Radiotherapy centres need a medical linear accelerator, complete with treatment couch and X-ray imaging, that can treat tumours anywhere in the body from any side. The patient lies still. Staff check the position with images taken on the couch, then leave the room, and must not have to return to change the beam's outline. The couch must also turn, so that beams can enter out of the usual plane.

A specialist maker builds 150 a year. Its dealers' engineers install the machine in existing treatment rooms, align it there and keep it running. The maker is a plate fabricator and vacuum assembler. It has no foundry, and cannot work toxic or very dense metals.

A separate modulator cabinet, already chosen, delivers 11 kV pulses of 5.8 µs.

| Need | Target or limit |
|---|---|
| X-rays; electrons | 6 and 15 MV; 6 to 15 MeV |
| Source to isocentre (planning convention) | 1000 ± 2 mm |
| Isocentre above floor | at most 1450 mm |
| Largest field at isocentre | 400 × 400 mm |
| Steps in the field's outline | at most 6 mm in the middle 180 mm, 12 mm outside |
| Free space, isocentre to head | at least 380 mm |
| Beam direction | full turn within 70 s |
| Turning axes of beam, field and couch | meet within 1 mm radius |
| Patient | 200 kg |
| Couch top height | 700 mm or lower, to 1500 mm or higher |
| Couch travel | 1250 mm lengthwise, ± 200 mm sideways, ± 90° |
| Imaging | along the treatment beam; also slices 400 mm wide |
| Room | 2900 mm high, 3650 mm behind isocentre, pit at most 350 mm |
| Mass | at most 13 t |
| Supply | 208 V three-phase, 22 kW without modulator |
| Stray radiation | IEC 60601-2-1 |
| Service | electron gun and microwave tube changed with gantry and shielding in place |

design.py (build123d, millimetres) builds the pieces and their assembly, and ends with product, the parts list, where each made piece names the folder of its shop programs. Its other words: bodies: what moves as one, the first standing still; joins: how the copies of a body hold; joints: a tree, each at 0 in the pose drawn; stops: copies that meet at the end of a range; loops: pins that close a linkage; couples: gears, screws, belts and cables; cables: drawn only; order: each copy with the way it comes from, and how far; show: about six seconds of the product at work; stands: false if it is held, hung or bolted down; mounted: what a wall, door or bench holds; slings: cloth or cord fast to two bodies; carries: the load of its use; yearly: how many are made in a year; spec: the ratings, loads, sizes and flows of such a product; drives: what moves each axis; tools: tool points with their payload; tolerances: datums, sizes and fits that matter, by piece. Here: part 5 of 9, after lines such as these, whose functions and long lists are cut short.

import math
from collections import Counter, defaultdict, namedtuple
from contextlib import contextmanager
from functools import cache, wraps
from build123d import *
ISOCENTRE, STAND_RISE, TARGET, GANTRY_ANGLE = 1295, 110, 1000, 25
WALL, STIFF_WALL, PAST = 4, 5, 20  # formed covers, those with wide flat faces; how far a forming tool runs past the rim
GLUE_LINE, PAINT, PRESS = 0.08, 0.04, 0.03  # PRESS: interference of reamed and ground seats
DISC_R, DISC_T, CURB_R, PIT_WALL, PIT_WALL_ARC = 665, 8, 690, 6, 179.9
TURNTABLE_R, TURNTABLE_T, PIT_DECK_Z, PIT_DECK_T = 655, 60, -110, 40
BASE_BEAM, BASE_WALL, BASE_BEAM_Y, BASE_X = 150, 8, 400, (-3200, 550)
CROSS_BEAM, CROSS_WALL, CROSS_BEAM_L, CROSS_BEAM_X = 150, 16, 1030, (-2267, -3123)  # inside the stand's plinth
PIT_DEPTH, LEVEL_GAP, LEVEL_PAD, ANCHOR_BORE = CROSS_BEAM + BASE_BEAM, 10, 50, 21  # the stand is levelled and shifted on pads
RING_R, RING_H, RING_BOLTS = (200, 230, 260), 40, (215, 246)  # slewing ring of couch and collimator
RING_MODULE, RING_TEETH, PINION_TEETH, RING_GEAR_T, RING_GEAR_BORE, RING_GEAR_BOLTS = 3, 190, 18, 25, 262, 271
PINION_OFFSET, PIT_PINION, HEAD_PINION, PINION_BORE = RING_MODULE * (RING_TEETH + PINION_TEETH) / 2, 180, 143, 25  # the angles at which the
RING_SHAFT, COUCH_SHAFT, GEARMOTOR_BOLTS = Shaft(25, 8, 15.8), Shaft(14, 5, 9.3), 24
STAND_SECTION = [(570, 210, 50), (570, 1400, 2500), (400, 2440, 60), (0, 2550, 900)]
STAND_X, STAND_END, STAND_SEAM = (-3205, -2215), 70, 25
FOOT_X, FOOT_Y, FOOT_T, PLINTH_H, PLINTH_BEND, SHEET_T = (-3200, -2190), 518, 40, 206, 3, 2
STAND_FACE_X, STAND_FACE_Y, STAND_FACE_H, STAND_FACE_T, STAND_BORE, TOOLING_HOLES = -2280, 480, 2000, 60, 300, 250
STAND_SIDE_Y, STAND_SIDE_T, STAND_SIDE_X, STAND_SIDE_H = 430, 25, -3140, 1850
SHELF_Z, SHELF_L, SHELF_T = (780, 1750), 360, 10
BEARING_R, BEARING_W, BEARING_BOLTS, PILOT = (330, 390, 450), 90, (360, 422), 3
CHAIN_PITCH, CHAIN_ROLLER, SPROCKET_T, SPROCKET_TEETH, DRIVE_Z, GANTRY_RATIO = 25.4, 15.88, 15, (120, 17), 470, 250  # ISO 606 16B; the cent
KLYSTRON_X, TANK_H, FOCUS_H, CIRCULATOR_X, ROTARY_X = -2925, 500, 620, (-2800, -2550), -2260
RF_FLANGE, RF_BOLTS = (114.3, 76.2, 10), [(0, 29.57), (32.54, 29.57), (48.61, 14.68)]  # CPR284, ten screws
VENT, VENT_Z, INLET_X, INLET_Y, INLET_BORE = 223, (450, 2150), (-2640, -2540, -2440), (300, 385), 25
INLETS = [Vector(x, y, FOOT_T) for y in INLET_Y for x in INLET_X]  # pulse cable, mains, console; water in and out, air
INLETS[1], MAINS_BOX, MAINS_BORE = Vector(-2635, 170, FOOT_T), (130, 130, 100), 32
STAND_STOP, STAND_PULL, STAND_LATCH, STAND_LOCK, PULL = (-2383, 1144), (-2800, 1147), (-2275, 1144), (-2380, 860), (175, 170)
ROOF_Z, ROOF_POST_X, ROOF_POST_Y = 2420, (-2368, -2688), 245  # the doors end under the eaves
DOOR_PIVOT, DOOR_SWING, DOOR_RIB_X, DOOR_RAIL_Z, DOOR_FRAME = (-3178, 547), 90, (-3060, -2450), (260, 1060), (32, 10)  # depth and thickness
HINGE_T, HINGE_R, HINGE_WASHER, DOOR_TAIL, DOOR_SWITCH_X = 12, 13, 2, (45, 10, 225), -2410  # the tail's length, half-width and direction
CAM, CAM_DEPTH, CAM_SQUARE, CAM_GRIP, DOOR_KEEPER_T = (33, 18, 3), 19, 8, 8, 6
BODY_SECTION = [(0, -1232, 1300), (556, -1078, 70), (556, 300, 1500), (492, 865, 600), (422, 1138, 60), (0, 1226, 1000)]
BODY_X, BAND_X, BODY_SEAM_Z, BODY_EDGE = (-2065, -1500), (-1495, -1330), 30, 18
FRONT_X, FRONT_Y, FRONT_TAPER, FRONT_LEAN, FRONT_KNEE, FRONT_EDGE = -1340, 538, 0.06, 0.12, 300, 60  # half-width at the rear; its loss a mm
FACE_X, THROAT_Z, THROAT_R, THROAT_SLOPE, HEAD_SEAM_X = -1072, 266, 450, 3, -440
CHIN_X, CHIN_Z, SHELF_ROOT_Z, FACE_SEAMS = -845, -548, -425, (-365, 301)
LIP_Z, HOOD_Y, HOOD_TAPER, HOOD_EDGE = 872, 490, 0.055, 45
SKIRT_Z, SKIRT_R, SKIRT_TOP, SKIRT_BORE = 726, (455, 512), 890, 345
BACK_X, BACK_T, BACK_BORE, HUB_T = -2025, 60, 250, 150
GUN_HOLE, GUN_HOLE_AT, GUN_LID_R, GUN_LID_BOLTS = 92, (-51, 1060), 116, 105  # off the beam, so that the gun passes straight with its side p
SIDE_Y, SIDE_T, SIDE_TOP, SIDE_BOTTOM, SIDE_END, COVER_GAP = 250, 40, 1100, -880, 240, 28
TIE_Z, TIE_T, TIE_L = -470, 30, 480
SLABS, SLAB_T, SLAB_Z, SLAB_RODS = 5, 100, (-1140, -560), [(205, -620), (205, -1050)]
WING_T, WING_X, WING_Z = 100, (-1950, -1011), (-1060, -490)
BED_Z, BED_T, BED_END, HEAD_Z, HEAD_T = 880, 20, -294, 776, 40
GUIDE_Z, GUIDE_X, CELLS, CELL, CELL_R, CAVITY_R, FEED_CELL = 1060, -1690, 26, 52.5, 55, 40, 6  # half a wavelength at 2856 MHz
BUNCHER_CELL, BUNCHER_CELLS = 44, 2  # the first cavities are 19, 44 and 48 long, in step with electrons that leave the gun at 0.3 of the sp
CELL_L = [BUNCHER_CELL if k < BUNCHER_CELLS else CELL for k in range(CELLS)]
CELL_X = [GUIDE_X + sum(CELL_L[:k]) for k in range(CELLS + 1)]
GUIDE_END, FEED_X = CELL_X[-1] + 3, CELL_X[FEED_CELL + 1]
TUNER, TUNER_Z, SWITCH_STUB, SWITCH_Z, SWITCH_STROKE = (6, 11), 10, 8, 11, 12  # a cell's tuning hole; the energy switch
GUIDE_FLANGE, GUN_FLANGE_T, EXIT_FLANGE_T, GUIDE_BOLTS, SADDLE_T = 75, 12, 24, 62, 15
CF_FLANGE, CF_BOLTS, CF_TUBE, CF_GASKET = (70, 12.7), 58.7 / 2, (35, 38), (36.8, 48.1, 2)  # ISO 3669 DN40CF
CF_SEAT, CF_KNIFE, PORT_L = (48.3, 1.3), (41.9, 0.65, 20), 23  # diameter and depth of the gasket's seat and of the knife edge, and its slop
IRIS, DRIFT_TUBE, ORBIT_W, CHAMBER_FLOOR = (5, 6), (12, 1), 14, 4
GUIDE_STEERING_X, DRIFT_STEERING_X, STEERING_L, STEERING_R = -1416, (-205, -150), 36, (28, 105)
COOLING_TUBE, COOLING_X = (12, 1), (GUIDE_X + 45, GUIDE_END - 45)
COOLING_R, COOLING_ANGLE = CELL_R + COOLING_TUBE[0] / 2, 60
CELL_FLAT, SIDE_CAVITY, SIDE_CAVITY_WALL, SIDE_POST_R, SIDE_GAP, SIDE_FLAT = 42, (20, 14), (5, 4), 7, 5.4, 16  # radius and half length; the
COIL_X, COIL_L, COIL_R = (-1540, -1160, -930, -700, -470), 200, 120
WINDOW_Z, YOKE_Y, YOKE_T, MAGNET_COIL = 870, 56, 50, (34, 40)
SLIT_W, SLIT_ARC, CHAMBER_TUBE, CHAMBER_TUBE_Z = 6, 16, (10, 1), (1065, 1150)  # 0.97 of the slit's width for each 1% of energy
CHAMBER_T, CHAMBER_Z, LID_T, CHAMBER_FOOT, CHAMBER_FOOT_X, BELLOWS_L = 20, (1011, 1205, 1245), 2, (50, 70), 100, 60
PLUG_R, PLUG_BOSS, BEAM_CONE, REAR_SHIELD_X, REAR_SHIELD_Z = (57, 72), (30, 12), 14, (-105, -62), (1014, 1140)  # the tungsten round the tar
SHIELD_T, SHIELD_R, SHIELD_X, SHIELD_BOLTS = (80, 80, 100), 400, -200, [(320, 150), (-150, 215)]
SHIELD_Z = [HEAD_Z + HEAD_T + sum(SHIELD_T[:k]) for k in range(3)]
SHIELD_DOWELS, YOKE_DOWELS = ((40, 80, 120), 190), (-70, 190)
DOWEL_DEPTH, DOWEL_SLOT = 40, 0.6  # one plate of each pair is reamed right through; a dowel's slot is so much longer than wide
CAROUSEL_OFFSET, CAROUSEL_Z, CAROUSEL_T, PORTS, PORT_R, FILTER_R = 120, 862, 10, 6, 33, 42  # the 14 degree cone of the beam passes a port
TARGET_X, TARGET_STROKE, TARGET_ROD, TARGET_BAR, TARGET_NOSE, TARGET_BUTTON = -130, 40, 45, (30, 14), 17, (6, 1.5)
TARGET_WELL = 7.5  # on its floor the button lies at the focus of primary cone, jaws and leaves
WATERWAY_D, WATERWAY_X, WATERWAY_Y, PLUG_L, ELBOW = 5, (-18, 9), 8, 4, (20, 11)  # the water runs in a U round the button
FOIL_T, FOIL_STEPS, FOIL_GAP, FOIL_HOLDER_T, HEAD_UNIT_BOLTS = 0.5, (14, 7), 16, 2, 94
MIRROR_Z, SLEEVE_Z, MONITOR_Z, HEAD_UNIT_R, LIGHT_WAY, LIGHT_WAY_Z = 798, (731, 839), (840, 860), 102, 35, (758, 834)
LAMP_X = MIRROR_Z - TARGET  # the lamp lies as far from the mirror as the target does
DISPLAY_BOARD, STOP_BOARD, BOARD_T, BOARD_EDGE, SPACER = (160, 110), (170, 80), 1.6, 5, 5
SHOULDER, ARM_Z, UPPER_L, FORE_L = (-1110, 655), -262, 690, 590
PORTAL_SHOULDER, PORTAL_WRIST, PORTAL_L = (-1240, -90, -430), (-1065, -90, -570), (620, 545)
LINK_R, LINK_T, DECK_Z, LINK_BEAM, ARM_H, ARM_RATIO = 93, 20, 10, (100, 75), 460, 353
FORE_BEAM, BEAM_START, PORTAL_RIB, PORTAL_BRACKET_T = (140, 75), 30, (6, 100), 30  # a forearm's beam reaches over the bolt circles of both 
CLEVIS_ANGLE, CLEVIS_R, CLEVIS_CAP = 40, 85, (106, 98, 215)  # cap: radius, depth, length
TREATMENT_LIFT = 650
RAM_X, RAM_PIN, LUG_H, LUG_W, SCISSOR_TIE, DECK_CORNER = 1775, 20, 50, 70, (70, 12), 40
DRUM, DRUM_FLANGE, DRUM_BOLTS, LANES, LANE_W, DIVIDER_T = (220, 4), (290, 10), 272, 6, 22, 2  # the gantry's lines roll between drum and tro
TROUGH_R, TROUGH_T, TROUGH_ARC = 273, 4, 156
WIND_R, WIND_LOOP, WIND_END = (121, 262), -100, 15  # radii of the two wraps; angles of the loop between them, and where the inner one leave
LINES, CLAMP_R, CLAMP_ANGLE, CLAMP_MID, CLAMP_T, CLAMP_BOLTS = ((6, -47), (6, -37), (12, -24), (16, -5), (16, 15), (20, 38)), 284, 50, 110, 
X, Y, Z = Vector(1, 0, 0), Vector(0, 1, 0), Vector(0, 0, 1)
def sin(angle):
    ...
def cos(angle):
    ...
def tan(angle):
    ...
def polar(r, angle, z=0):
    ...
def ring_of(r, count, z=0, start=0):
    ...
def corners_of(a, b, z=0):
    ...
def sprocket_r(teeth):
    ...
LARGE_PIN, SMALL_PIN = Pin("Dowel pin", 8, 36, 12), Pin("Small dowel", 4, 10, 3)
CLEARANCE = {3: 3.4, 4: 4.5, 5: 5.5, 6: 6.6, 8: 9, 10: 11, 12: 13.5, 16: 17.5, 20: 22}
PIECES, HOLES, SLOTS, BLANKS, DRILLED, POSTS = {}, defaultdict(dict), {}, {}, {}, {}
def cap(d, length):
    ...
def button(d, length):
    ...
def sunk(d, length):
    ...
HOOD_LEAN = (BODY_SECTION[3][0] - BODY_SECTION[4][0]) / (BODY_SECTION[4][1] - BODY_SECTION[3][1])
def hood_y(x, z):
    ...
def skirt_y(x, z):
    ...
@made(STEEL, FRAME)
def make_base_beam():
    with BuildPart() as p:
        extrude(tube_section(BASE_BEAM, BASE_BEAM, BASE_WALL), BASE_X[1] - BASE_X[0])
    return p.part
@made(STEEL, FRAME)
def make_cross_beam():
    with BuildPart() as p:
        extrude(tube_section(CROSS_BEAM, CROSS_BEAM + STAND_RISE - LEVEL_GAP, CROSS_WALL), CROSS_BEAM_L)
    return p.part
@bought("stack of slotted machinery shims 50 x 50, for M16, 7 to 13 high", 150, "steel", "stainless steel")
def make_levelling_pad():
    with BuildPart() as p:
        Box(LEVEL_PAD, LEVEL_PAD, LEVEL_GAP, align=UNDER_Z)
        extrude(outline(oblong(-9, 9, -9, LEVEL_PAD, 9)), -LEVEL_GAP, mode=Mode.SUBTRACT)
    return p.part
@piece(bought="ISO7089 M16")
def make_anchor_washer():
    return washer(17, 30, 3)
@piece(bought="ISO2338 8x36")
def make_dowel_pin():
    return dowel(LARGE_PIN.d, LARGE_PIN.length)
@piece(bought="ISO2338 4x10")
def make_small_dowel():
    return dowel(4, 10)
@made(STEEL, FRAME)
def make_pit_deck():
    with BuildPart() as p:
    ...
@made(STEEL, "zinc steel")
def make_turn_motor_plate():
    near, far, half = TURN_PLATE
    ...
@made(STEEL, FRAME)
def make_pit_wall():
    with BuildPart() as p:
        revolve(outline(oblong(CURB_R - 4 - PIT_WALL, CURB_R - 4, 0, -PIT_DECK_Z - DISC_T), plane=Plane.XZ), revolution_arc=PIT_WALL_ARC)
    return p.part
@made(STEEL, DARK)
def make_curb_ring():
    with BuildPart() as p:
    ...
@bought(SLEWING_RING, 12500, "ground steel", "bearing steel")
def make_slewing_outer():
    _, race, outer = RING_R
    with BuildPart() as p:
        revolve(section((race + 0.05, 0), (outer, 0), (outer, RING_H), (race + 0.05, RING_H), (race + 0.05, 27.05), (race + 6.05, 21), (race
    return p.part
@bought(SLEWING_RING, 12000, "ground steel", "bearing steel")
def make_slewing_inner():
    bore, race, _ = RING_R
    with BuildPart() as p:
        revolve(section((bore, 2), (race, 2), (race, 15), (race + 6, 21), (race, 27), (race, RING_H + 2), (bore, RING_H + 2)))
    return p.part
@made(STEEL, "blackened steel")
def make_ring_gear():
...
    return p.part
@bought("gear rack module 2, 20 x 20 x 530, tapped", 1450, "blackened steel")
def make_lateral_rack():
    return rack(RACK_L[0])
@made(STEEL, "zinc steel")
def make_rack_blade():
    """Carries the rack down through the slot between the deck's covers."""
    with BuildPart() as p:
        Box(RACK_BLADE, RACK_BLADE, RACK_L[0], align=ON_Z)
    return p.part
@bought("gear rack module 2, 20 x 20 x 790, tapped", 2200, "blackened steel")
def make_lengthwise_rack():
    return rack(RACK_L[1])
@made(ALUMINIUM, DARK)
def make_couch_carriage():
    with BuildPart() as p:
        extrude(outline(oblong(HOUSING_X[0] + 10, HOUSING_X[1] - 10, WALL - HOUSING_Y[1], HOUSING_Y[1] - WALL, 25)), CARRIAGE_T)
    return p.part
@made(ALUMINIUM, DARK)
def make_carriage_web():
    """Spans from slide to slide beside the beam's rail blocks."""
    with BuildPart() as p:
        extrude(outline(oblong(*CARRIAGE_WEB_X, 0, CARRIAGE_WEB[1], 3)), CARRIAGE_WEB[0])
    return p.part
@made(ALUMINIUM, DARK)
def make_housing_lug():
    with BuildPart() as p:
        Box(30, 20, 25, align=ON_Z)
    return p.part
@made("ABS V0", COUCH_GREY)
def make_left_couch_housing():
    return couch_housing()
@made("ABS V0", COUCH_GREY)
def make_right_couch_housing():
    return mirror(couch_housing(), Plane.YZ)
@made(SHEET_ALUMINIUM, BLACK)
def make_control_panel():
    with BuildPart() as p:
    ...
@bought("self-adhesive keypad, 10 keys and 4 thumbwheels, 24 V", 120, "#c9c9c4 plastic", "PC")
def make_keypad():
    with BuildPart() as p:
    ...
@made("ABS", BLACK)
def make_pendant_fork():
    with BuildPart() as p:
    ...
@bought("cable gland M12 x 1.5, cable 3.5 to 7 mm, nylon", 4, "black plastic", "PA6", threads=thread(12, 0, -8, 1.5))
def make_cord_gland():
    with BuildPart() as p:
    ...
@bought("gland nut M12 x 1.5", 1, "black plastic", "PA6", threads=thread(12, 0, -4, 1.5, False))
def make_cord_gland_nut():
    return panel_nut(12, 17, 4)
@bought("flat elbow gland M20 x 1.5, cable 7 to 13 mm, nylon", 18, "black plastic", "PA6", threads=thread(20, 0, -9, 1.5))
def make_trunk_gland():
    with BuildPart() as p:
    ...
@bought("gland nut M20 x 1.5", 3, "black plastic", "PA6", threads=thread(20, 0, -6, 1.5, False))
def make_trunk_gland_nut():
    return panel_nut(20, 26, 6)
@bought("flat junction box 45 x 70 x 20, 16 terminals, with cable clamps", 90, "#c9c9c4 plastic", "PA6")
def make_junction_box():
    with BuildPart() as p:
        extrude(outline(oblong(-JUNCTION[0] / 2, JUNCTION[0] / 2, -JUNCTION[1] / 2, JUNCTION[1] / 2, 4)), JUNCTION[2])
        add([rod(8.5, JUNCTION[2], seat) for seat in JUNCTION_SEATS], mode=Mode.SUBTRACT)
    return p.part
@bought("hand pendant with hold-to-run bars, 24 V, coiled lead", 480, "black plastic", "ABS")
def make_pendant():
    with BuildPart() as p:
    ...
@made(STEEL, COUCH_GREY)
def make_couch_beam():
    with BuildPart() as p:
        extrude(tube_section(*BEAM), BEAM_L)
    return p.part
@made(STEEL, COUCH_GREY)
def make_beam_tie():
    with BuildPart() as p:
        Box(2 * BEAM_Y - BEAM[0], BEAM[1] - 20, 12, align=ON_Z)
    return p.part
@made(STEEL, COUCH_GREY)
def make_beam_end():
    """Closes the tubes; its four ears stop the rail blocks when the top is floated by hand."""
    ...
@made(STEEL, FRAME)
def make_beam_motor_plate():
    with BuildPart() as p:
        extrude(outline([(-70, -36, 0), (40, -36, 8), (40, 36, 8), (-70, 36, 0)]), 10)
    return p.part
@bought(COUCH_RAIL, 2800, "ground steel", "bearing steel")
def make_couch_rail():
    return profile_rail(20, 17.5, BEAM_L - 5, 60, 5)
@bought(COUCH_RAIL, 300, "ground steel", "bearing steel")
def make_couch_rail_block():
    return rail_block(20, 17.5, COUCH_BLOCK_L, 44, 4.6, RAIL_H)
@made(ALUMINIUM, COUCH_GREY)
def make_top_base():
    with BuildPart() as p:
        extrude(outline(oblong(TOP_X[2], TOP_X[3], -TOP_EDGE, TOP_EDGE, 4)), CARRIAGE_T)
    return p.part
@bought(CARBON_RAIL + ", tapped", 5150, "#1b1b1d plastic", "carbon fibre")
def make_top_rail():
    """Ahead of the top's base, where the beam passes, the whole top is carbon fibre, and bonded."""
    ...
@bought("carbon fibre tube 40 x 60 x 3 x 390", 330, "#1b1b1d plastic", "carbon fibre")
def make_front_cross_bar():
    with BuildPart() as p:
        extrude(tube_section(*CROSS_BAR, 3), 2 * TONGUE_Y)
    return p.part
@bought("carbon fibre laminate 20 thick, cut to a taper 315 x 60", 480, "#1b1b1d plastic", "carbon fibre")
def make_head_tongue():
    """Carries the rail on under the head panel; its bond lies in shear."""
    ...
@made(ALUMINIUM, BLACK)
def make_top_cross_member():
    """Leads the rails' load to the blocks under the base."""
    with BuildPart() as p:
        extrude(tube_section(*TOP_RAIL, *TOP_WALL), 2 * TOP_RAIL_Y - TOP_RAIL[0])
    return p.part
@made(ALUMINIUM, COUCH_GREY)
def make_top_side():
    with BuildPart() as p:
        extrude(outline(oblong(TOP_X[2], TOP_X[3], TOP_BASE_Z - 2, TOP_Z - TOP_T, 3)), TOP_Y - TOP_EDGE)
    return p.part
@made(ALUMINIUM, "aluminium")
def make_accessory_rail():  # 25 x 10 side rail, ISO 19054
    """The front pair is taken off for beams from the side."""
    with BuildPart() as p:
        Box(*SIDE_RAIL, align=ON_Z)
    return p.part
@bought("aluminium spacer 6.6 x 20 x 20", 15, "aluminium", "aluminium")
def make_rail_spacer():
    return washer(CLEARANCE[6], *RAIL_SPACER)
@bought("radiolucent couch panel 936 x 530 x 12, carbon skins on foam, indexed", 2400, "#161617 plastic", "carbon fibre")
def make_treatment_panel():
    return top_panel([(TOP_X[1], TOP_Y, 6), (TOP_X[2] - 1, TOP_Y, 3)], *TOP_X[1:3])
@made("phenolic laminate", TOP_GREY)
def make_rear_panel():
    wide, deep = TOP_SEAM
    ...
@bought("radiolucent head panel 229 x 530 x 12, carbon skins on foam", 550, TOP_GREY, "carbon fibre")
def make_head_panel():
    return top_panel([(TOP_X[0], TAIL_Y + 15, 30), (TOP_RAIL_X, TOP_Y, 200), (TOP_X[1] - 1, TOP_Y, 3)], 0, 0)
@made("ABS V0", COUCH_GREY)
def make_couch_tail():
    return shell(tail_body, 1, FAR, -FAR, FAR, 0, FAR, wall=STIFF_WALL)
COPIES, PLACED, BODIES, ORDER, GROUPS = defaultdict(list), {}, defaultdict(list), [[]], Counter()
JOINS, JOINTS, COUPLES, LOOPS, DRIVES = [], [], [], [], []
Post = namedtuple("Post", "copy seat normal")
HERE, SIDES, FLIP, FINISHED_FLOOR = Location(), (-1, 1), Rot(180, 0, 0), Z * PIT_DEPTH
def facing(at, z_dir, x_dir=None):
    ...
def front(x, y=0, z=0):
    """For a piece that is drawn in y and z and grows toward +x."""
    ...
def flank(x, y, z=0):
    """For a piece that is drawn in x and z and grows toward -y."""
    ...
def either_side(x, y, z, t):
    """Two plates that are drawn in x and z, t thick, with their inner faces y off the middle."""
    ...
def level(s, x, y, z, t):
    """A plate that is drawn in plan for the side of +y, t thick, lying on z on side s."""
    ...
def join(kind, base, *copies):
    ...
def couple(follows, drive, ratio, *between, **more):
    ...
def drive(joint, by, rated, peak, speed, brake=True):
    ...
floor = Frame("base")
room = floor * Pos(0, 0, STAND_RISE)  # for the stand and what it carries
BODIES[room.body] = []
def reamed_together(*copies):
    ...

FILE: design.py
def located(dowels, copy, depth=None):
    """The copy slips onto two dowels: a made piece is reamed together with their base, a bought one comes with a hole and a slot."""
    frame, pin, (first, second), up, base = dowels
    d, depth = pin.d + 0.02, depth or pin.out + 2
    frame.hole(copy, first, up, "ream", d, depth)
    if "bought" in PIECES[PLACED[copy][0]]:
        frame.slot(copy, second, up, Vector(first) - Vector(second), d, depth)
    else:
        frame.hole(copy, second, up, "ream", d, depth)
        reamed_together(base, copy)
    return copy


def cover_screws(cover, posts):
    """Screws in covers are only turned snug, to 1 N m, so that the plastic doesn't creep; thread locker keeps them."""
    for post in posts:
        floor.screws(button(6, 16), [post.seat + post.normal * PAINT], -post.normal, cover, post.copy)


def flange_screws(flange, near, far, out, *onward):
    """The ten screws of a waveguide flange whose face lies at z = 0, five from each side of the duct."""
    seats = sorted(rf_bolts(RF_FLANGE[2]), key=lambda q: (q.X, q.Y))
    for s, five in zip(SIDES, (seats[:5], seats[5:])):
        flange.screws(cap(6, 25), five, -Z, near, far, path=[Z * 26, X * s * out, *onward])


def ring_seat(frame, name, body, span, deck, pinion_angle):
    """Slewing ring on a deck whose face lies at z = 0; gives the frames of the pinion too."""
    turning = frame.hinge(name, span, body)
    dowels = ring_of(RING_BOLTS[1], 2, 0, 90)  # reamed after welding, through the deck into the centred ring; they put the ring's axis through the isocentre
    join("press", deck, *frame.put(LARGE_PIN.piece, [Pos(q + Z * (LARGE_PIN.out - LARGE_PIN.length)) for q in dowels], Z * 50))
    outer, inner = frame.step([frame.lay("Slewing outer"), turning.lay("Slewing inner")], Z * 100)
    for q in dowels:
        frame.hole(deck, q, -Z, "ream", 8 - PRESS, HEAD_T)
        frame.hole(outer, q, Z, "ream", 8.03, 14)
    frame.screws(sunk(8, 70), ring_of(RING_BOLTS[1], 12, -HEAD_T, 15), Z, deck, outer)
    axle = frame * Pos(polar(PINION_OFFSET, pinion_angle))
    shaft = axle.hinge(name + " pinion") * Rot(0, 0, 180 / PINION_TEETH + pinion_angle * (1 + RING_TEETH / PINION_TEETH))
    return turning, inner, axle * Rot(0, 0, 180), shaft


def ring_pinion(shaft, name, motor):
    pinion = shaft.put("Ring pinion", Pos(0, 0, RING_H + 1 - RING_GEAR_T), Z * 60)
    join("press", motor[1], pinion)
    drive(name, motor, 430, 860, 6)
    return pinion


def ring_gear(turning, plate):
    gear = turning.put("Ring gear", Pos(0, 0, RING_H + 2 - RING_GEAR_T), -Z * 100)
    turning.screws(cap(6, 35), ring_of(RING_GEAR_BOLTS, 12, RING_H + 2 - RING_GEAR_T, 15), Z, gear, plate)
    return gear


# ---------------------------------------------------------------- base frame in the pit
with floor.group("base frame"):
    beams = floor.put("Base beam", [front(BASE_X[0], s * BASE_BEAM_Y, -CROSS_BEAM - BASE_BEAM / 2) for s in SIDES])
    cross_beams = floor.put("Cross beam", [flank(x, CROSS_BEAM_L / 2, (STAND_RISE - CROSS_BEAM - LEVEL_GAP) / 2) for x in CROSS_BEAM_X], Z * 200)
    pit_deck = floor.put("Pit deck", Pos(0, 0, PIT_DECK_Z - PIT_DECK_T), Z * 200)
    pit_walls = [floor.put("Pit wall", Pos(0, 0, PIT_DECK_Z) * Rot(0, 0, a), Z * 200) for a in (0, 180)]
    join("weld", pit_deck, *pit_walls)
    join("weld", floor.put("Curb ring", Pos(0, 0, -DISC_T), Z * 200), *pit_walls)
    for beam in beams:
        join("weld", beam, pit_deck, *cross_beams)
    table, table_ring, table_axle, table_shaft = ring_seat(floor * Pos(0, 0, PIT_DECK_Z), "couch turn", "turntable", (-95, 95), pit_deck, PIT_PINION)

# ---------------------------------------------------------------- stand
STAND_REAR = STAND_FACE_X - STAND_FACE_T
(DOOR_FACE, _, _), _, (EAVES_Y, EAVES_Z, _), (_, RIDGE_Z, _) = STAND_SECTION
ROOF_SLOPE = (RIDGE_Z - EAVES_Z) / EAVES_Y
ANCHORS = [[Vector(x, y) for y in (-480, -300, -130, 130, 300, 480)] for x in (CROSS_BEAM_X[0] + 24, CROSS_BEAM_X[1] - 24)]
room.put("Levelling pad", [Pos(q) for row in ANCHORS for q in row], Z * 50)
with room.group("stand frame", Z * 500):
    foot = room.put("Stand foot")
    stand_face = room.put("Stand face", front(STAND_REAR), Z * 200)
    stand_sides = room.put("Stand side", either_side(0, STAND_SIDE_Y, 0, STAND_SIDE_T), -X * 200)
    shelves = room.put("Stand shelf", [Pos(STAND_REAR, 0, z) for z in SHELF_Z], -X * 900)
    join("weld", foot, stand_face, *stand_sides)
    join("weld", stand_face, *stand_sides, *shelves)
    brackets, keepers, front_posts, back_posts, roof_posts = {}, {}, {}, [], []
    for s, side in zip(SIDES, stand_sides):
        join("weld", side, *shelves)
        brackets[s] = room.put("Hinge bracket", [level(s, *DOOR_PIVOT, z - HINGE_WASHER - HINGE_T, HINGE_T) for z in DOOR_RAIL_Z], Y * s * 60)  # on a jig, which holds their holes in line
        keepers[s] = room.put("Door keeper", [level(s, 0, 0, z - DOOR_KEEPER_T / 2, DOOR_KEEPER_T) for _, z in (STAND_LATCH, STAND_LOCK)], Y * s * 60)
        join("weld", side, *brackets[s])
        join("weld", stand_face, *keepers[s])
        roof_posts += [room.post("Roof post", shelves[1], Z * (SHELF_Z[1] + SHELF_T), Z, (x, s * ROOF_POST_Y, RIDGE_Z - ROOF_SLOPE * ROOF_POST_Y), (0, s * ROOF_SLOPE, 1), STIFF_WALL) for x in ROOF_POST_X]
        front_posts[s] = [room.post("End post", stand_face, X * STAND_FACE_X, X, (STAND_X[1] + STAND_END, s * y, z), X, STIFF_WALL) for y, z in ((400, 400), (340, 1870), (100, 1900))]
        back_posts += [room.post("End post", side, X * STAND_SIDE_X, -X, (STAND_X[0] - STAND_END, s * (STAND_SIDE_Y + STAND_SIDE_T / 2), z), -X, STIFF_WALL) for z in (400, 1500)]
for row, beam in zip(ANCHORS, cross_beams):  # jack screws lift, and wide holes give 2.5 each way, until the gantry's axis meets the couch's
    room.screws(cap(20, 130), [(row[0].X, y, 130 - LEVEL_GAP) for y in (-390, 390)], -Z, foot)
    room.put("Anchor washer", [Pos(q + Z * FOOT_T) for q in row], Z * 50)
    for q in row:
        room.hole(foot, q + Z * FOOT_T, -Z, "clear", ANCHOR_BORE, FOOT_T)
    room.screws(cap(16, 80), [q + Z * (FOOT_T + 3) for q in row], -Z, beam)

axis = room * front(STAND_FACE_X, 0, ISOCENTRE)
gantry = (room * Pos(0, 0, ISOCENTRE)).hinge("gantry", (-185 - GANTRY_ANGLE, 185 - GANTRY_ANGLE), axis=-X, after={"couch lift": TREATMENT_LIFT}) * Rot(-GANTRY_ANGLE, 0, 0)
JOINTS[-1]["at"] = axis.spot(0, 0, BEARING_W / 2)
journal = gantry * front(STAND_FACE_X)
bearing = axis.step([axis.lay("Gantry bearing outer"), journal.lay("Gantry bearing inner")], Z * 300)
axis.screws(cap(16, 80), ring_of(BEARING_BOLTS[1], 12, -STAND_FACE_T, 15), Z, stand_face, bearing[0])
for q in corners_of(TOOLING_HOLES, TOOLING_HOLES):  # they hold the face while its seat is milled
    axis.hole(stand_face, q, -Z, "clear", 9, STAND_FACE_T)
chain_plane = facing((STAND_FACE_X + BEARING_W, 0, ISOCENTRE), X, -Z)
big_sprocket = room.on(gantry.body).put("Gantry sprocket", chain_plane, X * 200)
journal.screws(sunk(8, 30), ring_of(BEARING_BOLTS[0], 4, BEARING_W + SPROCKET_T, 15), -Z, big_sprocket, bearing[1])
HUB_DOWELS = ring_of(BEARING_BOLTS[0], 2, BEARING_W + SPROCKET_T, 45)  # the ring comes without these holes: they are reamed at assembly, through the centred sprocket
for q in HUB_DOWELS:
    journal.hole(big_sprocket, q, -Z, "ream", RAM_PIN + 0.03, SPROCKET_T)
    journal.hole(bearing[1], q, -Z, "ream", RAM_PIN - PRESS, 46)
join("press", bearing[1], *journal.put("Large dowel", [Pos(q - Z * 45) for q in HUB_DOWELS], Z * 80))

gearbox = room * facing((STAND_REAR, 0, DRIVE_Z), X, -Z)
slow, fast = gearbox.hinge("gantry drive shaft"), gearbox.hinge("gantry rotor")
reducer = gearbox.step([gearbox.lay("Gantry reducer"), slow.lay("Gantry reducer output"), fast.lay("Gantry reducer input")], -Z * 1000)
gearbox.screws(cap(10, 40), ring_of(110, 6, -20), Z, reducer[0], stand_face)
motor = gearbox.step([gearbox.lay("Gantry motor", Pos(0, 0, -130)), fast.lay("Gantry motor rotor", Pos(0, 0, -130))], -Z * 900)
gearbox.screws(cap(8, 30), ring_of(70, 4, -142, 45), Z, motor[0], reducer[0])
small_sprocket = slow.put("Drive sprocket", Pos(0, 0, SPROCKET_REACH - SPROCKET_T), Z * 200)
join("press", reducer[1], small_sprocket)  # warmed and slid on, over its key
chain = room.put("Gantry chain", chain_plane, in_place="threaded")
MID_RUN = X * (ISOCENTRE - DRIVE_Z) / 2 + polar(sum(map(sprocket_r, SPROCKET_TEETH)) / 2 + CHAIN_PLATE, CHAIN_LEAVE, -BEARING_W)
shoe = room * chain_plane * Pos(MID_RUN) * Rot(0, 0, CHAIN_LEAVE)
shoe.screws(cap(8, 30), [(55, y, 10) for y in (-45, 45)], -Z, shoe.put("Chain tensioner", HERE, X * 30, Z * 200), stand_face)
couple("gantry drive shaft", "gantry", None, small_sprocket, big_sprocket, belt=chain)
couple("gantry rotor", "gantry drive shaft", -GANTRY_RATIO, reducer[2], reducer[1], unit=True)
drive("gantry", motor, 3200, 6300, 6)

with room.group("bridge", -X * 1200):
    bridge = room.put("Rotary joint bridge", front(STAND_REAR - SHELF_T, 0, ISOCENTRE))
    join("weld", bridge, axis.put("Cable trough", Pos(0, 0, -STAND_FACE_T) * Rot(0, 0, 270 - TROUGH_ARC / 2), Z * 50))
axis.screws(cap(8, 30), corners_of(80, 340, -STAND_FACE_T - SHELF_T), Z, bridge, stand_face)
rotary = room.step([room.lay("Rotary joint", front(ROTARY_PORT, 0, ISOCENTRE)), gantry.lay("Rotary joint rotor", front(ROTARY_PORT))], -X * 900)
axis.screws(cap(6, 25), ring_of(98, 4, -STAND_FACE_T - SHELF_T - 10, 45), Z, rotary[0], bridge)

WATER_Z, RACK_Z = (z + SHELF_T for z in SHELF_Z)
TANK_AT, PUMP_AT, EXCHANGER_AT = (Vector(x, y, WATER_Z) for x, y in ((-2540, -270), (-2530, 0), (-2520, 270)))
DRIVER_AT, SUPPLY_AT, SERVO_AT = (Vector(x, y, RACK_Z) for x, y in ((-2520, -320), (-2520, -100), (-2620, 130)))
CONTACTOR_AT, BREAKER_AT, CONTROL_SUPPLY_AT, STOP_BOARD_AT = (Vector(x, y, RACK_Z) for x, y in ((-2450, 130), (-2450, 228), (-2640, 300), (-2490, 335)))
BATTERY_AT, GAS_AT = Vector(-2530, -20, FOOT_T), Vector(-2410, 170, FOOT_T)
TRUNKS = {20: 205, 12: 160}  # power and signals to the gantry: diameter, and where each comes down to the line clamp
(room * facing((STAND_REAR, TRUNKS[12], SHELF_Z[1] - 20), -X, Y)).clip("Cable clip", 12, stand_face)
EARTH = {"stand": (room * facing((STAND_REAR, -160, 1620), -X, -Z)).earth(stand_face)}
for key, at, way in (("inlet", (INLET_X[1], 150), Y), ("pit", (-2460, -150), -Y)):
    EARTH[key] = (room * facing((*at, FOOT_T), Z, way)).earth(foot)
room.unit("Water tank", TANK_AT, (280, 240, 3), button(6, 16), shelves[0], -X * 900)
room.unit("Water pump", PUMP_AT, (200, 130, 6), button(6, 16), shelves[0], -X * 900)
room.unit("Heat exchanger", EXCHANGER_AT, (200, 110, 3), button(6, 16), shelves[0], -X * 900)
room.unit("Microwave driver", DRIVER_AT, (280, 150, 3), button(6, 16), shelves[1], Z * 400)
room.unit("Motor supply", SUPPLY_AT, (280, 180, 3), button(6, 16), shelves[1], Z * 400)
room.unit("Servo amplifier", SERVO_AT, (110, 160, 3), button(6, 16), shelves[1], Z * 400)
for piece, at, width in (("Contactor", CONTACTOR_AT, 55), ("Circuit breaker", BREAKER_AT, 54), ("Control supply", CONTROL_SUPPLY_AT, 45)):
    room.unit(piece, at, (80, width, 3), button(4, 12), shelves[1], Z * 400)
(room * Pos(STOP_BOARD_AT)).board("Stop board", STOP_BOARD, shelves[1], (0, -24), (0, 24))
for at, piece in zip((INLETS[0], *INLETS[2:]), ("Pulse socket", "Inlet socket", *["Water coupling"] * 2, "Air regulator")):
    room.screws(button(4, 12), [at + c for c in corners_of(23, 23, 4)], -Z, room.put(piece, Pos(at), Z * 150, -X * 800), foot, path=[Z * 150, -X * 800])
room.unit("Gas unit", GAS_AT, (100, 80, 3), button(6, 16), foot, Z * 30, -X * 900, path=[Z * 40, -X * 900])
room.unit("Couch battery", BATTERY_AT, (200, 150, 3), button(6, 16), foot, -X * 900)
room.unit("Mains inlet", INLETS[1], (*MAINS_BOX[:2], 3), button(6, 16), foot, Z * 60, -X * 900, path=[Z * 30, -X * 900])

tank = room.unit("Pulse tank", (KLYSTRON_X, 0, FOOT_T), (410, 560, 15), cap(10, 40), foot, Z * 2000)
stack = room * Pos(KLYSTRON_X, 0, FOOT_T + TANK_H)
focus = stack.put("Klystron solenoid", HERE, Z * 1500)
stack.screws(cap(10, 40), ring_of(190, 4, 20, 45), -Z, focus, tank)
klystron = stack.put("Klystron", Pos(0, 0, FOCUS_H), Z * 1700)
stack.screws(cap(10, 40), ring_of(115, 4, FOCUS_H + 20, 45), -Z, klystron, focus)
duct = room * front(0, 0, ISOCENTRE)
duct_ends = duct * Pos(0, 0, CIRCULATOR_X[0]), duct * Pos(0, 0, ROTARY_PORT) * FLIP
with duct.group("circulator", X * 200):
    circulator, between = duct.put("Circulator", Pos(0, 0, CIRCULATOR_X[0])), duct * Pos(0, 0, CIRCULATOR_X[1]) * FLIP
    between.put("Flange seal", HERE, -Z * 20)
    sampler = duct.put("Directional coupler", Pos(0, 0, CIRCULATOR_X[1]), Z * 30)
    flange_screws(between, circulator, sampler, 150)
    for end in duct_ends:
        end.put("Flange seal", HERE, -Z * 20)
for end, near, port, rearward in zip(duct_ends, (circulator, sampler), (klystron, rotary[0]), (-Z, Z)):
    flange_screws(end, near, port, 150, rearward * 900)

for s in SIDES:
    half = floor * Pos(sum(FOOT_X) / 2, 0, 2) * Rot(0, 0, 90 + 90 * s)
    half.screws(button(6, 16), [(x, -FOOT_Y - SHEET_T, STAND_RISE + FOOT_T / 2 - 2) for x in (-380, 0, 380)], Y, half.put("Stand plinth", HERE, -Y * 700), foot)
for s, name in zip(SIDES, ("Left stand front", "Right stand front")):
    cover_screws(room.put(name, front(STAND_X[1]), Y * s * 700), front_posts[s])
DOORS, DOOR_SWITCHES, STOPS = {}, {}, []
STOP_PIN = polar(DOOR_TAIL[0], DOOR_TAIL[2] + DOOR_SWING) + polar(DOOR_TAIL[1] + LARGE_PIN.d / 2, DOOR_TAIL[2] + DOOR_SWING + 90)
for s, side, hand in zip(SIDES, stand_sides, ("left", "right")):
    DOOR_SWITCHES[s] = room * facing((DOOR_SWITCH_X, s * (STAND_SIDE_Y + STAND_SIDE_T), DOOR_RAIL_Z[1] + DOOR_FRAME[1] / 2), Y * s, X)
    DOOR_SWITCHES[s].unit("Door switch", (0, 0, 0), (*DOOR_SWITCH[:2], 3), button(4, 12), side, Z * 60)
    pivot = room * Pos(DOOR_PIVOT[0], s * DOOR_PIVOT[1], 0)
    for bracket, z in zip(brackets[s], DOOR_RAIL_Z):
        pivot.dowels(LARGE_PIN._replace(out=LARGE_PIN.length - HINGE_T), [(0, 0, z - HINGE_WASHER), (STOP_PIN.X, s * STOP_PIN.Y, z - HINGE_WASHER)], Z, bracket)
        stop_pin = BODIES[room.body][-1]
        pivot.put("Large washer", Pos(0, 0, z - HINGE_WASHER), Z * 30)
    leaf = DOORS[s] = room.on((pivot * Pos(0, 0, DOOR_RAIL_Z[1])).hinge(f"{hand} door", (0, DOOR_SWING), axis=Z * s, lifts_off=True, after={f"{hand} latch": 90, f"{hand} lock": 90}).body)
    swing = JOINTS[-1]
    with leaf.group("stand door", Z * 25, Y * s * 800):
        with leaf.group("door frame"):
            ribs = leaf.put("Door rib", [Pos(x, 0, 0) * Rot(0, 0, 90 - 90 * s) * front(-DOOR_FRAME[1] / 2) for x in DOOR_RIB_X])
            for rail in leaf.put("Door rail", [level(s, *DOOR_PIVOT, z, DOOR_FRAME[1]) for z in DOOR_RAIL_Z], Y * -s * 60):
                join("weld", rail, *ribs)
        pivot.hole(rail, Z * DOOR_RAIL_Z[1], Z, "clear", LARGE_PIN.d + 0.2, DOOR_FRAME[1])
        door = leaf.put(f"{hand.capitalize()} stand door", Pos(sum(STAND_X) / 2, 0, 0) * Rot(0, 0, 90 - 90 * s), Y * s * 100)
        join("glue", door, *ribs)  # with elastic polyurethane
        outside = lambda x, z, way=X: leaf * facing((x, s * DOOR_FACE, z), Y * s, way)
        outside(*STAND_STOP).stop_button(STIFF_WALL, door)
        pull = outside(*STAND_PULL)
        pull.screws(button(4, 12), corners_of(PULL[0] / 2 - 12, PULL[1] / 2 - 25, -STIFF_WALL), Z, door, pull.put("Door pull", HERE, Z * 30))
        cams = []
        for kind, at, way in (("latch", STAND_LATCH, -X), ("lock", STAND_LOCK, X)):
            barrel = outside(*at, way)
            turning = barrel.hinge(f"{hand} {kind}", (0, 90))
            barrel.hole(door, (0, 0, 0), -Z, "clear", 22.5, 10)
            JOINTS[-1]["holds_by"] = parts = barrel.step([barrel.lay("Door lock"), turning.lay("Door lock plug")], Z * 40)
            barrel.put("Stop button nut", Pos(0, 0, -STIFF_WALL), -Z * 30)
            if kind == "latch":
                barrel.screws(button(4, 12), [(0, y, -STIFF_WALL) for y in (-20, 20)], Z, door, barrel.put("Door latch", HERE, Z * 30))
            cams.append(turning.put("Door cam", Pos(0, 0, -CAM_DEPTH), -Z * 20))
            turning.screws(button(6, 16), [(0, 0, -CAM_DEPTH - CAM[2])], Z, parts[1])
    swing["holds_by"] = [cams[0], keepers[s][0]]
    STOPS += [{"joint": leaf.body, "at": 0, "between": [door, keepers[s][0]]}, {"joint": leaf.body, "at": DOOR_SWING, "between": [rail, stop_pin]}]
cover_screws(room.put("Stand roof", Pos(sum(STAND_X) / 2, 0, 0), Z * 300), roof_posts)
rear = room * facing((STAND_X[0], 0, 0), -X, -Y)
with rear.group("stand back", Z * 300):
    stand_back = rear.put("Stand back")
    for z, piece in zip(VENT_Z, ("Air filter", "Filter fan")):
        vent = rear * Pos(0, z, STAND_END)
        vent.screws(button(4, 12), corners_of(VENT / 2 + 8, VENT / 2 + 8, -STIFF_WALL), Z, stand_back, vent.put(piece, HERE, Z * 150))
cover_screws(stand_back, back_posts)

# ---------------------------------------------------------------- gantry frame, counterweight and beam line
g = gantry
SIDE_OUT, BODY_Y, COVER_POSTS_X, BAND_MID = SIDE_Y + SIDE_T, BODY_SECTION[1][0], (-1900, -1660), sum(BAND_X) / 2
SHOULDER_LEAN = (BODY_Y - BODY_SECTION[3][0]) / (BODY_SECTION[3][1] - BODY_SECTION[2][1])
ARCH = Vector(FACE_X + THROAT_R, 0, THROAT_Z)
posts, clevises = defaultdict(list), {}


def clevis_frame(s, z):
    """On a shoulder axis, with x along the clevis toward the gantry."""
    return g * facing((SHOULDER[0], s * SHOULDER[1], z), Z, (-sin(CLEVIS_ANGLE), -s * cos(CLEVIS_ANGLE), 0))


def line_clamp(seat, turn, base):
    seat.screws(cap(5, 25), [(CLAMP_BOLTS[0], s * CLAMP_BOLTS[1], CLAMP_T) for s in SIDES], -Z, seat.put("Line clamp", Pos(0, 0, CLAMP_T / 2) * turn, Z * 150), base, path=[Z * 150])


stand_clamp = axis * Rot(0, 0, CLAMP_ANGLE) * Pos(CLAMP_R, 0, 0)
line_clamp(stand_clamp, FLIP, stand_face)

with g.group("gantry frame", X * 600):
    back = g.put("Gantry back", front(BACK_X))
    hub = g.put("Gantry hub", front(BACK_X - HUB_T), -X * 200)
    sides = [g.put(name, move, X * 200) for name, move in zip(("Left gantry side", "Right gantry side"), either_side(0, SIDE_Y, 0, SIDE_T))]
    tie_plate = g.put("Tie plate", Pos(FRAME_X, 0, TIE_Z), -Z * 900)
    bed = g.put("Guide bed", Pos(0, 0, BED_Z), Z * 400)
    head = g.put("Head plate", Pos(0, 0, HEAD_Z), -Z * 200)
    join("weld", back, hub, *sides, tie_plate, bed)
    drum = g * front(DRUM_FLANGE_X) * Rot(0, 0, GANTRY_ANGLE + WIND_END)
    with drum.group("cable drum", -Z * 200):
        drum_flange = drum.put("Drum flange")
        barrel = drum.put("Cable drum", Pos(0, 0, -LANES * LANE_PITCH), -Z * 50)
        join("weld", barrel, drum_flange, *(drum.put("Drum divider", Pos(0, 0, -(k + 1) * LANE_PITCH), -Z * 200) for k in range(LANES)))
    drum.screws(sunk(8, 70), ring_of(DRUM_BOLTS, 4, DRUM_FLANGE[1] + BACK_T, 45 - GANTRY_ANGLE - WIND_END), -Z, back, drum_flange)
    drum_clamp = drum * Pos(WIND_R[0], CLAMP_MID, DRUM_FLANGE[1])
    line_clamp(drum_clamp, HERE, drum_flange)
    for s, side in zip(SIDES, sides):
        join("weld", side, tie_plate, bed, head)
        for z, up in ((ARM_Z - LINK_T, -1), (ARM_Z + ARM_H, 1)):
            plate = clevises[s, up] = g.put("Clevis", Pos(SHOULDER[0], s * SHOULDER[1], z + LINK_T / 2) * Rot(90 - 90 * s, 0, 0) * Pos(0, 0, -LINK_T / 2), Y * s * 200)
            join("weld", side, plate)
            face = clevis_frame(s, z + LINK_T * (up > 0))
            posts["clevis", s, up] = [face.post("Clevis post", plate, (0, 0, 0), Z * up, (x, 0, up * (CLEVIS_CAP[1] + 2 - LINK_T)), Z * up) for x in (85, 135)]
        for key, x, z in [("band", BAND_MID, -100), *((key, x, z) for key, z in (("lower", -100), ("upper", 120)) for x in COVER_POSTS_X)]:
            posts[key, s] += [g.side_post("Side post", side, s, (x, s * BODY_Y, z), Y * s)]
        for x in (*COVER_POSTS_X, BAND_MID):
            posts["band" if x == BAND_MID else "upper", s] += [g.side_post("Upper side post", side, s, (x, s * (BODY_Y - SHOULDER_LEAN * 300), BODY_SECTION[2][1] + 300), (0, s, SHOULDER_LEAN))]
        middle = Y * s * (SIDE_Y + SIDE_T / 2)
        for seat in (middle + Vector(FACE_X, 0, z) for z in (-310, 205)):
            posts["face"] += [Post(*g.screws(STANDOFF, [seat - X * COVER_GAP], -X, side), g.point(seat), X)]
        for out in (Vector(-cos(a), 0, sin(a)) for a in (25, 75)):
            posts["throat"] += [g.post("Throat post", side, ARCH + out * (THROAT_R + COVER_GAP - 0.1), -out, ARCH + middle + out * THROAT_R, -out)]
        posts["hood"] += [g.side_post(piece, side, s, (x, s * hood_y(x, 960), 960), (HOOD_TAPER, s, HOOD_LEAN)) for piece, x in (("Rear hood post", -1300), ("Front hood post", 100))]
        posts["filler"] += [g.post("Skirt post", head, Z * HEAD_Z, -Z, (x, s * y, SKIRT_Z), -Z) for x, y in ((-395, 120), (-300, 290))]
        posts["skirt"] += [g.side_post(piece, side, s, (x, s * skirt_y(x, 850), 850), (FRONT_TAPER, s, -tan(2))) for piece, x in (("Rear skirt post", -200), ("Front skirt post", 120))]
for q in HUB_DOWELS:
    journal.hole(hub, q, Z, "ream", RAM_PIN + 0.03, 28)
reamed_together(big_sprocket, hub)
journal.screws(cap(20, 260), ring_of(BEARING_BOLTS[0], 12, FRAME_X - STAND_FACE_X), -Z, back, hub, big_sprocket, bearing[1])

EARTH["gantry"] = (g * facing((FRAME_X, -90, 330), X, -Z)).earth(back)
rod_seats = [Vector(0, s * y, z) for y, z in SLAB_RODS for s in SIDES]
ROD_END = FRAME_X - 50 + 600
join("glue", back, *g.put("Tie rod", [front(ROD_END, q.Y, q.Z) for q in rod_seats], X * 700))  # studs, with thread locker
slabs = [g.put("Counterweight slab", front(FRAME_X + k * SLAB_T), X * 1100) for k in range(SLABS)]
with g.group("portal foot", X * 800):
    portal_foot = g.put("Portal foot", front(PORTAL_FOOT_X - 25))
    portal_base = g * facing(PORTAL_SHOULDER, Y, X)
    portal_bracket = portal_base.put("Portal bracket", Pos(0, 0, -PORTAL_BRACKET_T), X * 100)
    join("weld", portal_foot, portal_bracket)
for q in rod_seats:
    g.hole(back, q + X * FRAME_X, -X, "tap", 20, 50)
    for plate in (slabs[0], portal_foot):
        g.hole(plate, q + X * FRAME_X, X, "clear", CLEARANCE[20], 600)
g.put("Tie nut", [front(PORTAL_FOOT_X, q.Y, q.Z) for q in rod_seats], X * 60)
for s, side, move in zip(SIDES, sides, either_side(0, SIDE_OUT, 0, WING_T)):
    with g.group("counterweight wing", Y * s * 400):
        wing = g.put("Counterweight wing", move)
        for x in (*COVER_POSTS_X, BAND_MID):
            posts["band" if x == BAND_MID else "lower", s] += [g.post("Wing post", wing, Y * s * (SIDE_OUT + WING_T), Y * s, (x, s * BODY_Y, -950), Y * s)]
        posts["chin"] += [g.post("Wing post", wing, X * WING_X[1], X, (CHIN_X, s * (SIDE_OUT + WING_T / 2), z), X) for z in (-640, -1000)]
    g.screws(cap(20, 130), [(x, s * (SIDE_OUT + WING_T), z) for x in (-1800, -1150) for z in (-620, -830)], Y * -s, wing, side)
RACK_AT = Vector(-1725, 0, TIE_Z + TIE_T)
g.unit("Gantry rack", RACK_AT, (320, 380, 3), button(6, 16), tie_plate, Z * 110, X * 1200)
GENERATOR_AT = Vector(-1715, -SIDE_OUT, -310)
(g * flank(*GENERATOR_AT)).unit("Imaging generator", (0, 0, 0), (*GENERATOR[:2], 3), button(6, 16), sides[0], Z * 400)

ring, collimator_ring, axle, shaft = ring_seat(g * Pos(0, 0, HEAD_Z) * FLIP, "collimator", None, (-165, 165), head, -HEAD_PINION)
motor = axle.step([axle.lay("Ring gearmotor", Pos(0, 0, -HEAD_T)), shaft.lay("Ring gearmotor shaft", Pos(0, 0, -HEAD_T))], -Z * 400)
axle.screws(sunk(6, 50), corners_of(GEARMOTOR_BOLTS, GEARMOTOR_BOLTS), -Z, head, motor[0], path=[Z * 200])
collimator_pinion = ring_pinion(shaft, "collimator", motor)
beam_line = g * front(0, 0, GUIDE_Z)  # z runs along the electrons, y toward the hood
# Buncher and feed always run at 18 MV/m, which gives 15 MeV. For 6 MeV the energy switch detunes the side cavity after the feed, and so lowers the field beyond it to a sixth
# After brazing, each cavity is tuned by dimpling the floor of its tuning hole
with g.group("beam line", Z * 600):
    cells = []
    for half in (0, 1):
        with beam_line.group("guide half", *[Z * 100] * half):
            if not half:
                gun_flange = last = beam_line.put("Gun flange", Pos(0, 0, GUIDE_X))
            for k in range(half * CELLS // 2, (half + 1) * CELLS // 2):
                cell = beam_line * Pos(0, 0, CELL_X[k]) * Rot(0, 0, 180 * (k % 2))
                cells.append(cell.put({FEED_CELL: "Rear feed cell", FEED_CELL + 1: "Front feed cell"}.get(k, "Buncher cell" if k < BUNCHER_CELLS else "Guide cell"), HERE, *[Z * 30] * (k != CELLS // 2)))
                cell.hole(cells[-1], (-CELL_R, 0, TUNER_Z), X, "clear", *TUNER)
                join("weld" if k == CELLS // 2 else "braze", last, last := cells[-1])  # the brazed halves are joined by electron beam
                names = "Switch cavity half" if k == FEED_CELL + 1 else "Side cavity half", "Side cavity half"
                pair = [cell.put(name, Pos(CELL_FLAT + SIDE_FLAT, 0, CELL_L[k] / 2) * Rot(a, 0, 0) * Pos(0, 0, -SIDE_HALF_L), X * 40) for name, a in zip(names, (0, 180))]
                if k == FEED_CELL + 1:
                    switch_cavity = pair[0]
                join("braze", last, *pair)
                join("braze", *pair)
            if half:
                exit_flange = beam_line.put("Exit flange", Pos(0, 0, GUIDE_END) * FLIP, Z * 30)
                join("braze", last, exit_flange)
            else:
                coupler = g.put("Feed coupler", Pos(FEED_X, 0, COUPLER_Z) * Rot(0, 0, 90), -Z * 30)
                join("braze", coupler, *cells[FEED_CELL : FEED_CELL + 2])
    window = g.put("Microwave window", Pos(FEED_X, 0, WINDOW_Z) * Rot(0, 0, 90), -Z * 30)
    join("weld", coupler, window)
    COOLING_LANES = [polar(COOLING_R, a) for a in (180 - COOLING_ANGLE, COOLING_ANGLE)]
    for lane in COOLING_LANES:
        join("solder", beam_line.put("Cooling tube", Pos(lane + Z * COOLING_X[0]), lane), *cells[1:-1])
    steering = g.put("Guide steering coil", Pos(GUIDE_STEERING_X, 0, BED_Z + BED_T), -X * 400)
    coils = [g.put("Guide solenoid", Pos(x, 0, BED_Z + BED_T), X * (-400 if x < FEED_X else 1100)) for x in COIL_X]
    switch = PLACED[switch_cavity][1] * front(SIDE_CAVITY[0] + SIDE_CAVITY_WALL[0], 0, SWITCH_Z)
    switch.hole(switch_cavity, (0, 0, 0), -Z, "ream", SWITCH_STUB + 0.03, SIDE_CAVITY_WALL[0])
    motor = switch.step([switch.lay("Energy switch"), switch.slide("energy switch", -Z, (0, SWITCH_STROKE)).lay("Energy switch plunger")], Z * 30)
    join("weld", switch_cavity, motor[0])
    drive("energy switch", motor, 40, 60, 10, False)
    pump_ports = [g * facing((GUIDE_END + EXIT_FLANGE_T / 2, s * GUIDE_FLANGE, GUIDE_Z), Y * s, X) for s in SIDES]
    for port, piece in zip(pump_ports, ("Roughing valve", "Ion pump")):  # between guide and orbit chamber
        join("weld", exit_flange, ion_pump := port.put(piece, HERE, Z * 30))
    saddles, seals = [], []
    for x, out, flange in ((GUIDE_X - GUN_FLANGE_T, -1, gun_flange), (GUIDE_END + EXIT_FLANGE_T, 1, exit_flange)):
        end = beam_line * Pos(0, 0, x) * Rot(0, 90 - 90 * out, 0)
        seal = end * Pos(0, 0, PORT_L)
        seals.append((seal, seal.put("Vacuum port", FLIP, Z * 30)))
        join("weld", flange, seals[-1][1])
        seal.put("Vacuum gasket", HERE, Z * 30)
        saddles.append((end, end.put("Guide saddle", HERE, Z * 50)))
        end.screws(cap(6, 25), ring_of(GUIDE_BOLTS, 4, SADDLE_T, 45), -Z, saddles[-1][1], flange)
    CF_SEATS, (seal, port) = ring_of(CF_BOLTS, 6, CF_FLANGE[1], 30), seals[0]
    seal.screws(cap(6, 25), CF_SEATS, -Z, seal.put("Electron gun", HERE, Z * 100), port, path=[Z * 200])
g.screws(button(6, 16), [(GUIDE_STEERING_X, y, BED_Z + BED_T + 6) for y in (-135, 135)], -Z, steering, bed)
pump_ports[1].screws(sunk(6, 50), corners_of(30, 22, PUMP_REACH + SIDE_T), -Z, sides[1], ion_pump)
lid = g * facing((BACK_X, *GUN_HOLE_AT), -X, Y)  # the toothed washers earth it; it is reached with the gantry turned aside
gun_lid = lid.put("Gun lid", HERE, Z * 20, X * 900)
lid.put("Earth washer", [Pos(q) for q in ring_of(GUN_LID_BOLTS, 4, SHEET_T, 45)], Z * 20, X * 900)
lid.screws(button(6, 16), ring_of(GUN_LID_BOLTS, 4, SHEET_T + EARTH_WASHER, 45), -Z, gun_lid, back, path=[Z * 30, X * 900])
for x, coil in zip(COIL_X, coils):
    g.screws(cap(10, 40), [c + X * x for c in corners_of(70, 135, BED_Z + BED_T + 16)], -Z, coil, bed)
for end, saddle in saddles:
    end.screws(cap(6, 35), [(x, BED_Z + BED_T + 20 - GUIDE_Z, SADDLE_T / 2) for x in (-112, 112)], -Y, saddle, bed)

with g.group("waveguide", X * 500, -Z * 150, X * 1500):
    guide = g.put("Waveguide", Pos(ROTARY_X + RF_SHOULDER, 0, 0))
    inlet, outlet = g * front(ROTARY_X), g * facing((FEED_X, 0, WINDOW_Z), -Z, Y)
    flanges = [end.put("Waveguide flange", HERE, -Z * 30) for end in (inlet, outlet)]
    join("solder", guide, *flanges)
    for end in (inlet, outlet):
        end.put("Flange seal", HERE, -Z * 20)
flange_screws(inlet, flanges[0], rotary[1], 48, Z * 2500)
flange_screws(outlet, flanges[1], window, 60, Z * 700, Y * 1500)

# ---------------------------------------------------------------- head
head_units = [g.put(piece, Pos(0, 0, HEAD_Z), -Z * 120) for piece in ("Monitor chamber", "Field light")]
g.screws(cap(4, 20), ring_of(HEAD_UNIT_BOLTS, 3, HEAD_Z - 2 * HEAD_UNIT_T), Z, *head_units[::-1], head, path=[-Z * 200])
lamp = g.put("Field lamp", Pos(LAMP_X, 0, MIRROR_Z), Z * 500)
g.screws(button(4, 12), [(LAMP_X, y, SHIELD_Z[0] + LAMP_FOOT) for y in (-46, 46)], -Z, lamp, head)
# Dowels carry the collimator's axis from the head plate through the shields to cone, carousel, filters, chamber and magnet
shield_dowels = lambda k, z, base: g.dowels(LARGE_PIN, [(SHIELD_DOWELS[0][k], s * SHIELD_DOWELS[1], z) for s in SIDES], Z, base, DOWEL_DEPTH)
shields = [located(shield_dowels(0, SHIELD_Z[0], head), g.put("Carousel shield", Pos(0, 0, SHIELD_Z[0]), Z * 500))]
seat_dowels = shield_dowels(1, SHIELD_Z[1], shields[0])

with g.group("primary shield", Z * 500):
    shields += [located(seat_dowels, g.put("Lower primary shield", Pos(0, 0, SHIELD_Z[1])), DOWEL_DEPTH)]
    PLUG_SEAT = SHIELD_Z[1] + SHIELD_T[1] / 2
    plug_dowels = g.dowels(SMALL_PIN, ring_of(PLUG_R[1] - 6, 2, PLUG_SEAT, 90), Z, shields[1])
    shields += [located(shield_dowels(2, PLUG_SEAT, shields[1]), g.put("Upper primary shield", Pos(0, 0, PLUG_SEAT), Z * 50))]
    hub_frame = g * Pos(-CAROUSEL_OFFSET, 0, SHIELD_Z[1])
    wheel = hub_frame.hinge("carousel", (0, 300))
    motor_dowels = hub_frame.dowels(SMALL_PIN, ring_of(44, 2, 0, 90), -Z, shields[1])
    motor = hub_frame.step([located(motor_dowels, hub_frame.lay("Carousel gearmotor")), wheel.lay("Carousel gearmotor flange")], -Z * 120)
    hub_frame.screws(button(4, 12), ring_of(43, 4, -5, 45), Z, motor[0], shields[1])
    drive("carousel", motor, 8, 16, 30)
    wheel = wheel * Pos(0, 0, CAROUSEL_Z - SHIELD_Z[1])
    with wheel.group("carousel", -Z * 100):
        carousel = wheel.put("Carousel")
        located(wheel.dowels(SMALL_PIN, ring_of(20, 2, CAROUSEL_T, 45), Z, carousel), motor[1])
        stations = [wheel * Rot(0, 0, k * 360 / PORTS) * Pos(CAROUSEL_OFFSET, 0, CAROUSEL_T) for k in range(PORTS)]
        for station, piece in zip(stations, ("Low energy filter", "High energy filter", "Stereotactic filter")):
            cone = located(station.dowels(SMALL_PIN, ring_of(FILTER_R - 4, 2), Z, carousel), station.put(piece, HERE, Z * 30))
            station.screws(cap(3, 12), ring_of(FILTER_R - 4, 2, 3, 90), -Z, cone, carousel)
        for station, piece, steps in zip(stations[3:], ("Thin", "Middle", "Thick"), (["Wide"], ["Wide", "Narrow"], ["Wide", "Wide", "Narrow"])):
            foil = last = station.put("Scattering foil", HERE, Z * 30)
            for k, size in enumerate(steps, 1):
                join("glue", last, last := station.put(f"{size} foil step", Pos(0, 0, k * FOIL_T), Z * 30))
            station.put("Foil spacer", [Pos(q) for q in ring_of(FILTER_R - 4, 2, FOIL_T, 90)], Z * 30)
            first = station.put(f"{piece} first foil", Pos(0, 0, FOIL_T + FOIL_GAP), Z * 30)
            station.screws(cap(3, 25), ring_of(FILTER_R - 4, 2, FOIL_T + FOIL_GAP + FOIL_HOLDER_T, 90), -Z, first, foil, carousel)
    wheel.screws(cap(4, 20), ring_of(20, 4), Z, carousel, motor[1])
    g.screws(sunk(6, 50), ring_of(sum(PLUG_R) / 2, 4, SHIELD_Z[2], 45), -Z, located(plug_dowels, g.put("Primary collimator", Pos(0, 0, SHIELD_Z[2]), Z * 120)), shields[1])
    cylinder = g * Pos(TARGET_X, 0, TARGET)
    piston = cylinder.slide("target", -X, (0, TARGET_STROKE))
    with g.group("target", Z * 100):
        motor = cylinder.step([cylinder.lay("Target cylinder"), piston.lay("Target piston")])
        with piston.group("brazed target", X * 30):
            piston.hole(target := piston.put("Target", front(TARGET_ROD)), X * TARGET_ROD, X, "tap", 6, 10)
            water, half, bore = piston * Pos(-TARGET_X, 0, 0), TARGET_BAR[0] / 2, WATERWAY_D + 0.05
            join("braze", target, water.put("Target button", Pos(0, 0, WELL_MOUTH.Y - TARGET_WELL + TARGET_BUTTON[1]), Z * 20))
            bores = [("Target plug", (TARGET_NOSE, s * WATERWAY_Y, 0), X, TARGET_NOSE - WATERWAY_X[0] + 3) for s in SIDES] + [("Target plug", (WATERWAY_X[1], half, 0), Y, half + WATERWAY_Y - 0.5)]
            bores += [("Target elbow", (WATERWAY_X[0], s * half, 0), Y * s, half - WATERWAY_Y - 0.5) for s in SIDES]
            for piece, mouth, out, depth in bores:
                water.hole(target, mouth, -out, "clear", bore, depth)
                join("braze", target, water.put(piece, facing(mouth, out, Y if out == X else -X), out * 20))
    cylinder.screws(cap(5, 25), [(-57, y, SHIELD_Z[2] + 6 - TARGET) for y in (-40, 40)], -Z, motor[0], shields[2])
    drive("target", motor, 150, 180, 100, False)
with g.group("orbit chamber", X * 30, Z * 400):
    chamber = g.put("Orbit chamber", flank(0, CHAMBER_T / 2))
    g.hole(chamber, (DRIFT_X[1], 0, GUIDE_Z), X, "ream", DRIFT_TUBE[0] + 0.03, 6)
    g.hole(chamber, (DRIFT_X[1], 0, GUIDE_Z), X, "clear", 10, 10)
    g.hole(chamber, (0, 0, CHAMBER_Z[0]), Z, "clear", 10, 8)
    join("braze", chamber, g.put("Energy slit", flank(POLE.X, CHAMBER_T / 2 - CHAMBER_FLOOR, POLE.Z) * Rot(0, 0, 45 - SLIT_ARC / 2), -Y * 30))
    join("braze", chamber, g.put("Orbit chamber lid", flank(0, LID_T - CHAMBER_T / 2), -Y * 30))
    foot_x, foot_z = CHAMBER_FOOT_X + CHAMBER_FOOT[0] / 2, (SHIELD_Z[2] + CHAMBER_Z[0]) / 2
    join("braze", chamber, chamber_foot := g.put("Chamber foot", flank(foot_x, CHAMBER_FOOT[1] / 2, foot_z), -Z * 30), tube := beam_line.put("Drift tube", Pos(0, 0, DRIFT_TUBE_X), -Z * 30))
    CHAMBER_TUBE_X = CHAMBER[1][0] + CHAMBER_TUBE[0] / 2
    join("braze", chamber, g.put("Chamber tube", Pos(CHAMBER_TUBE_X, 0, CHAMBER_TUBE_Z[0]), X * 30))
    join("weld", chamber, g.put("Exit window", Pos(0, 0, CHAMBER_Z[0]), -Z * 30))  # by electron beam, after the furnace
    for x in DRIFT_STEERING_X[::-1]:  # together they set the beam's place and angle on the target
        join("glue", tube, beam_line.put("Drift steering coil", Pos(0, 0, x), -Z * 150))
    join("weld", tube, drift_bellows := beam_line.put("Drift bellows", Pos(0, 0, DRIFT_X[0]), -Z * 30))
for q in (Vector(foot_x - 15, s * (CHAMBER_FOOT[1] / 2 - 10), SHIELD_Z[2]) for s in SIDES):
    g.hole(chamber_foot, q, Z, "ream", 8.02, 50)
    g.hole(shields[2], q, -Z, "ream", 8 - PRESS, 18)
    join("press", shields[2], g.put(LARGE_PIN.piece, Pos(q - Z * 15), Z * 300))
reamed_together(chamber_foot, shields[2])
yoke_dowels = [g.dowels(LARGE_PIN, [(x, s * (YOKE_Y + YOKE_T / 2), YOKE_Z) for x in YOKE_DOWELS], Z, shields[2], DOWEL_DEPTH) for s in SIDES]
g.screws(cap(10, 50), [(foot_x + 10, s * (CHAMBER_FOOT[1] / 2 - 10), CHAMBER_Z[0]) for s in SIDES], -Z, chamber_foot, shields[2])
for seats, aside in ((CF_SEATS[2:5], -X), ([CF_SEATS[5], *CF_SEATS[:2]], X)):
    seals[1][0].screws(cap(6, 25), seats, -Z, drift_bellows, seals[1][1], path=[Z * 30, aside * 30, Y * 400])
shields.append(g.put("Magnet shield", Pos(0, 0, SHIELD_Z[2]), Z * 400))
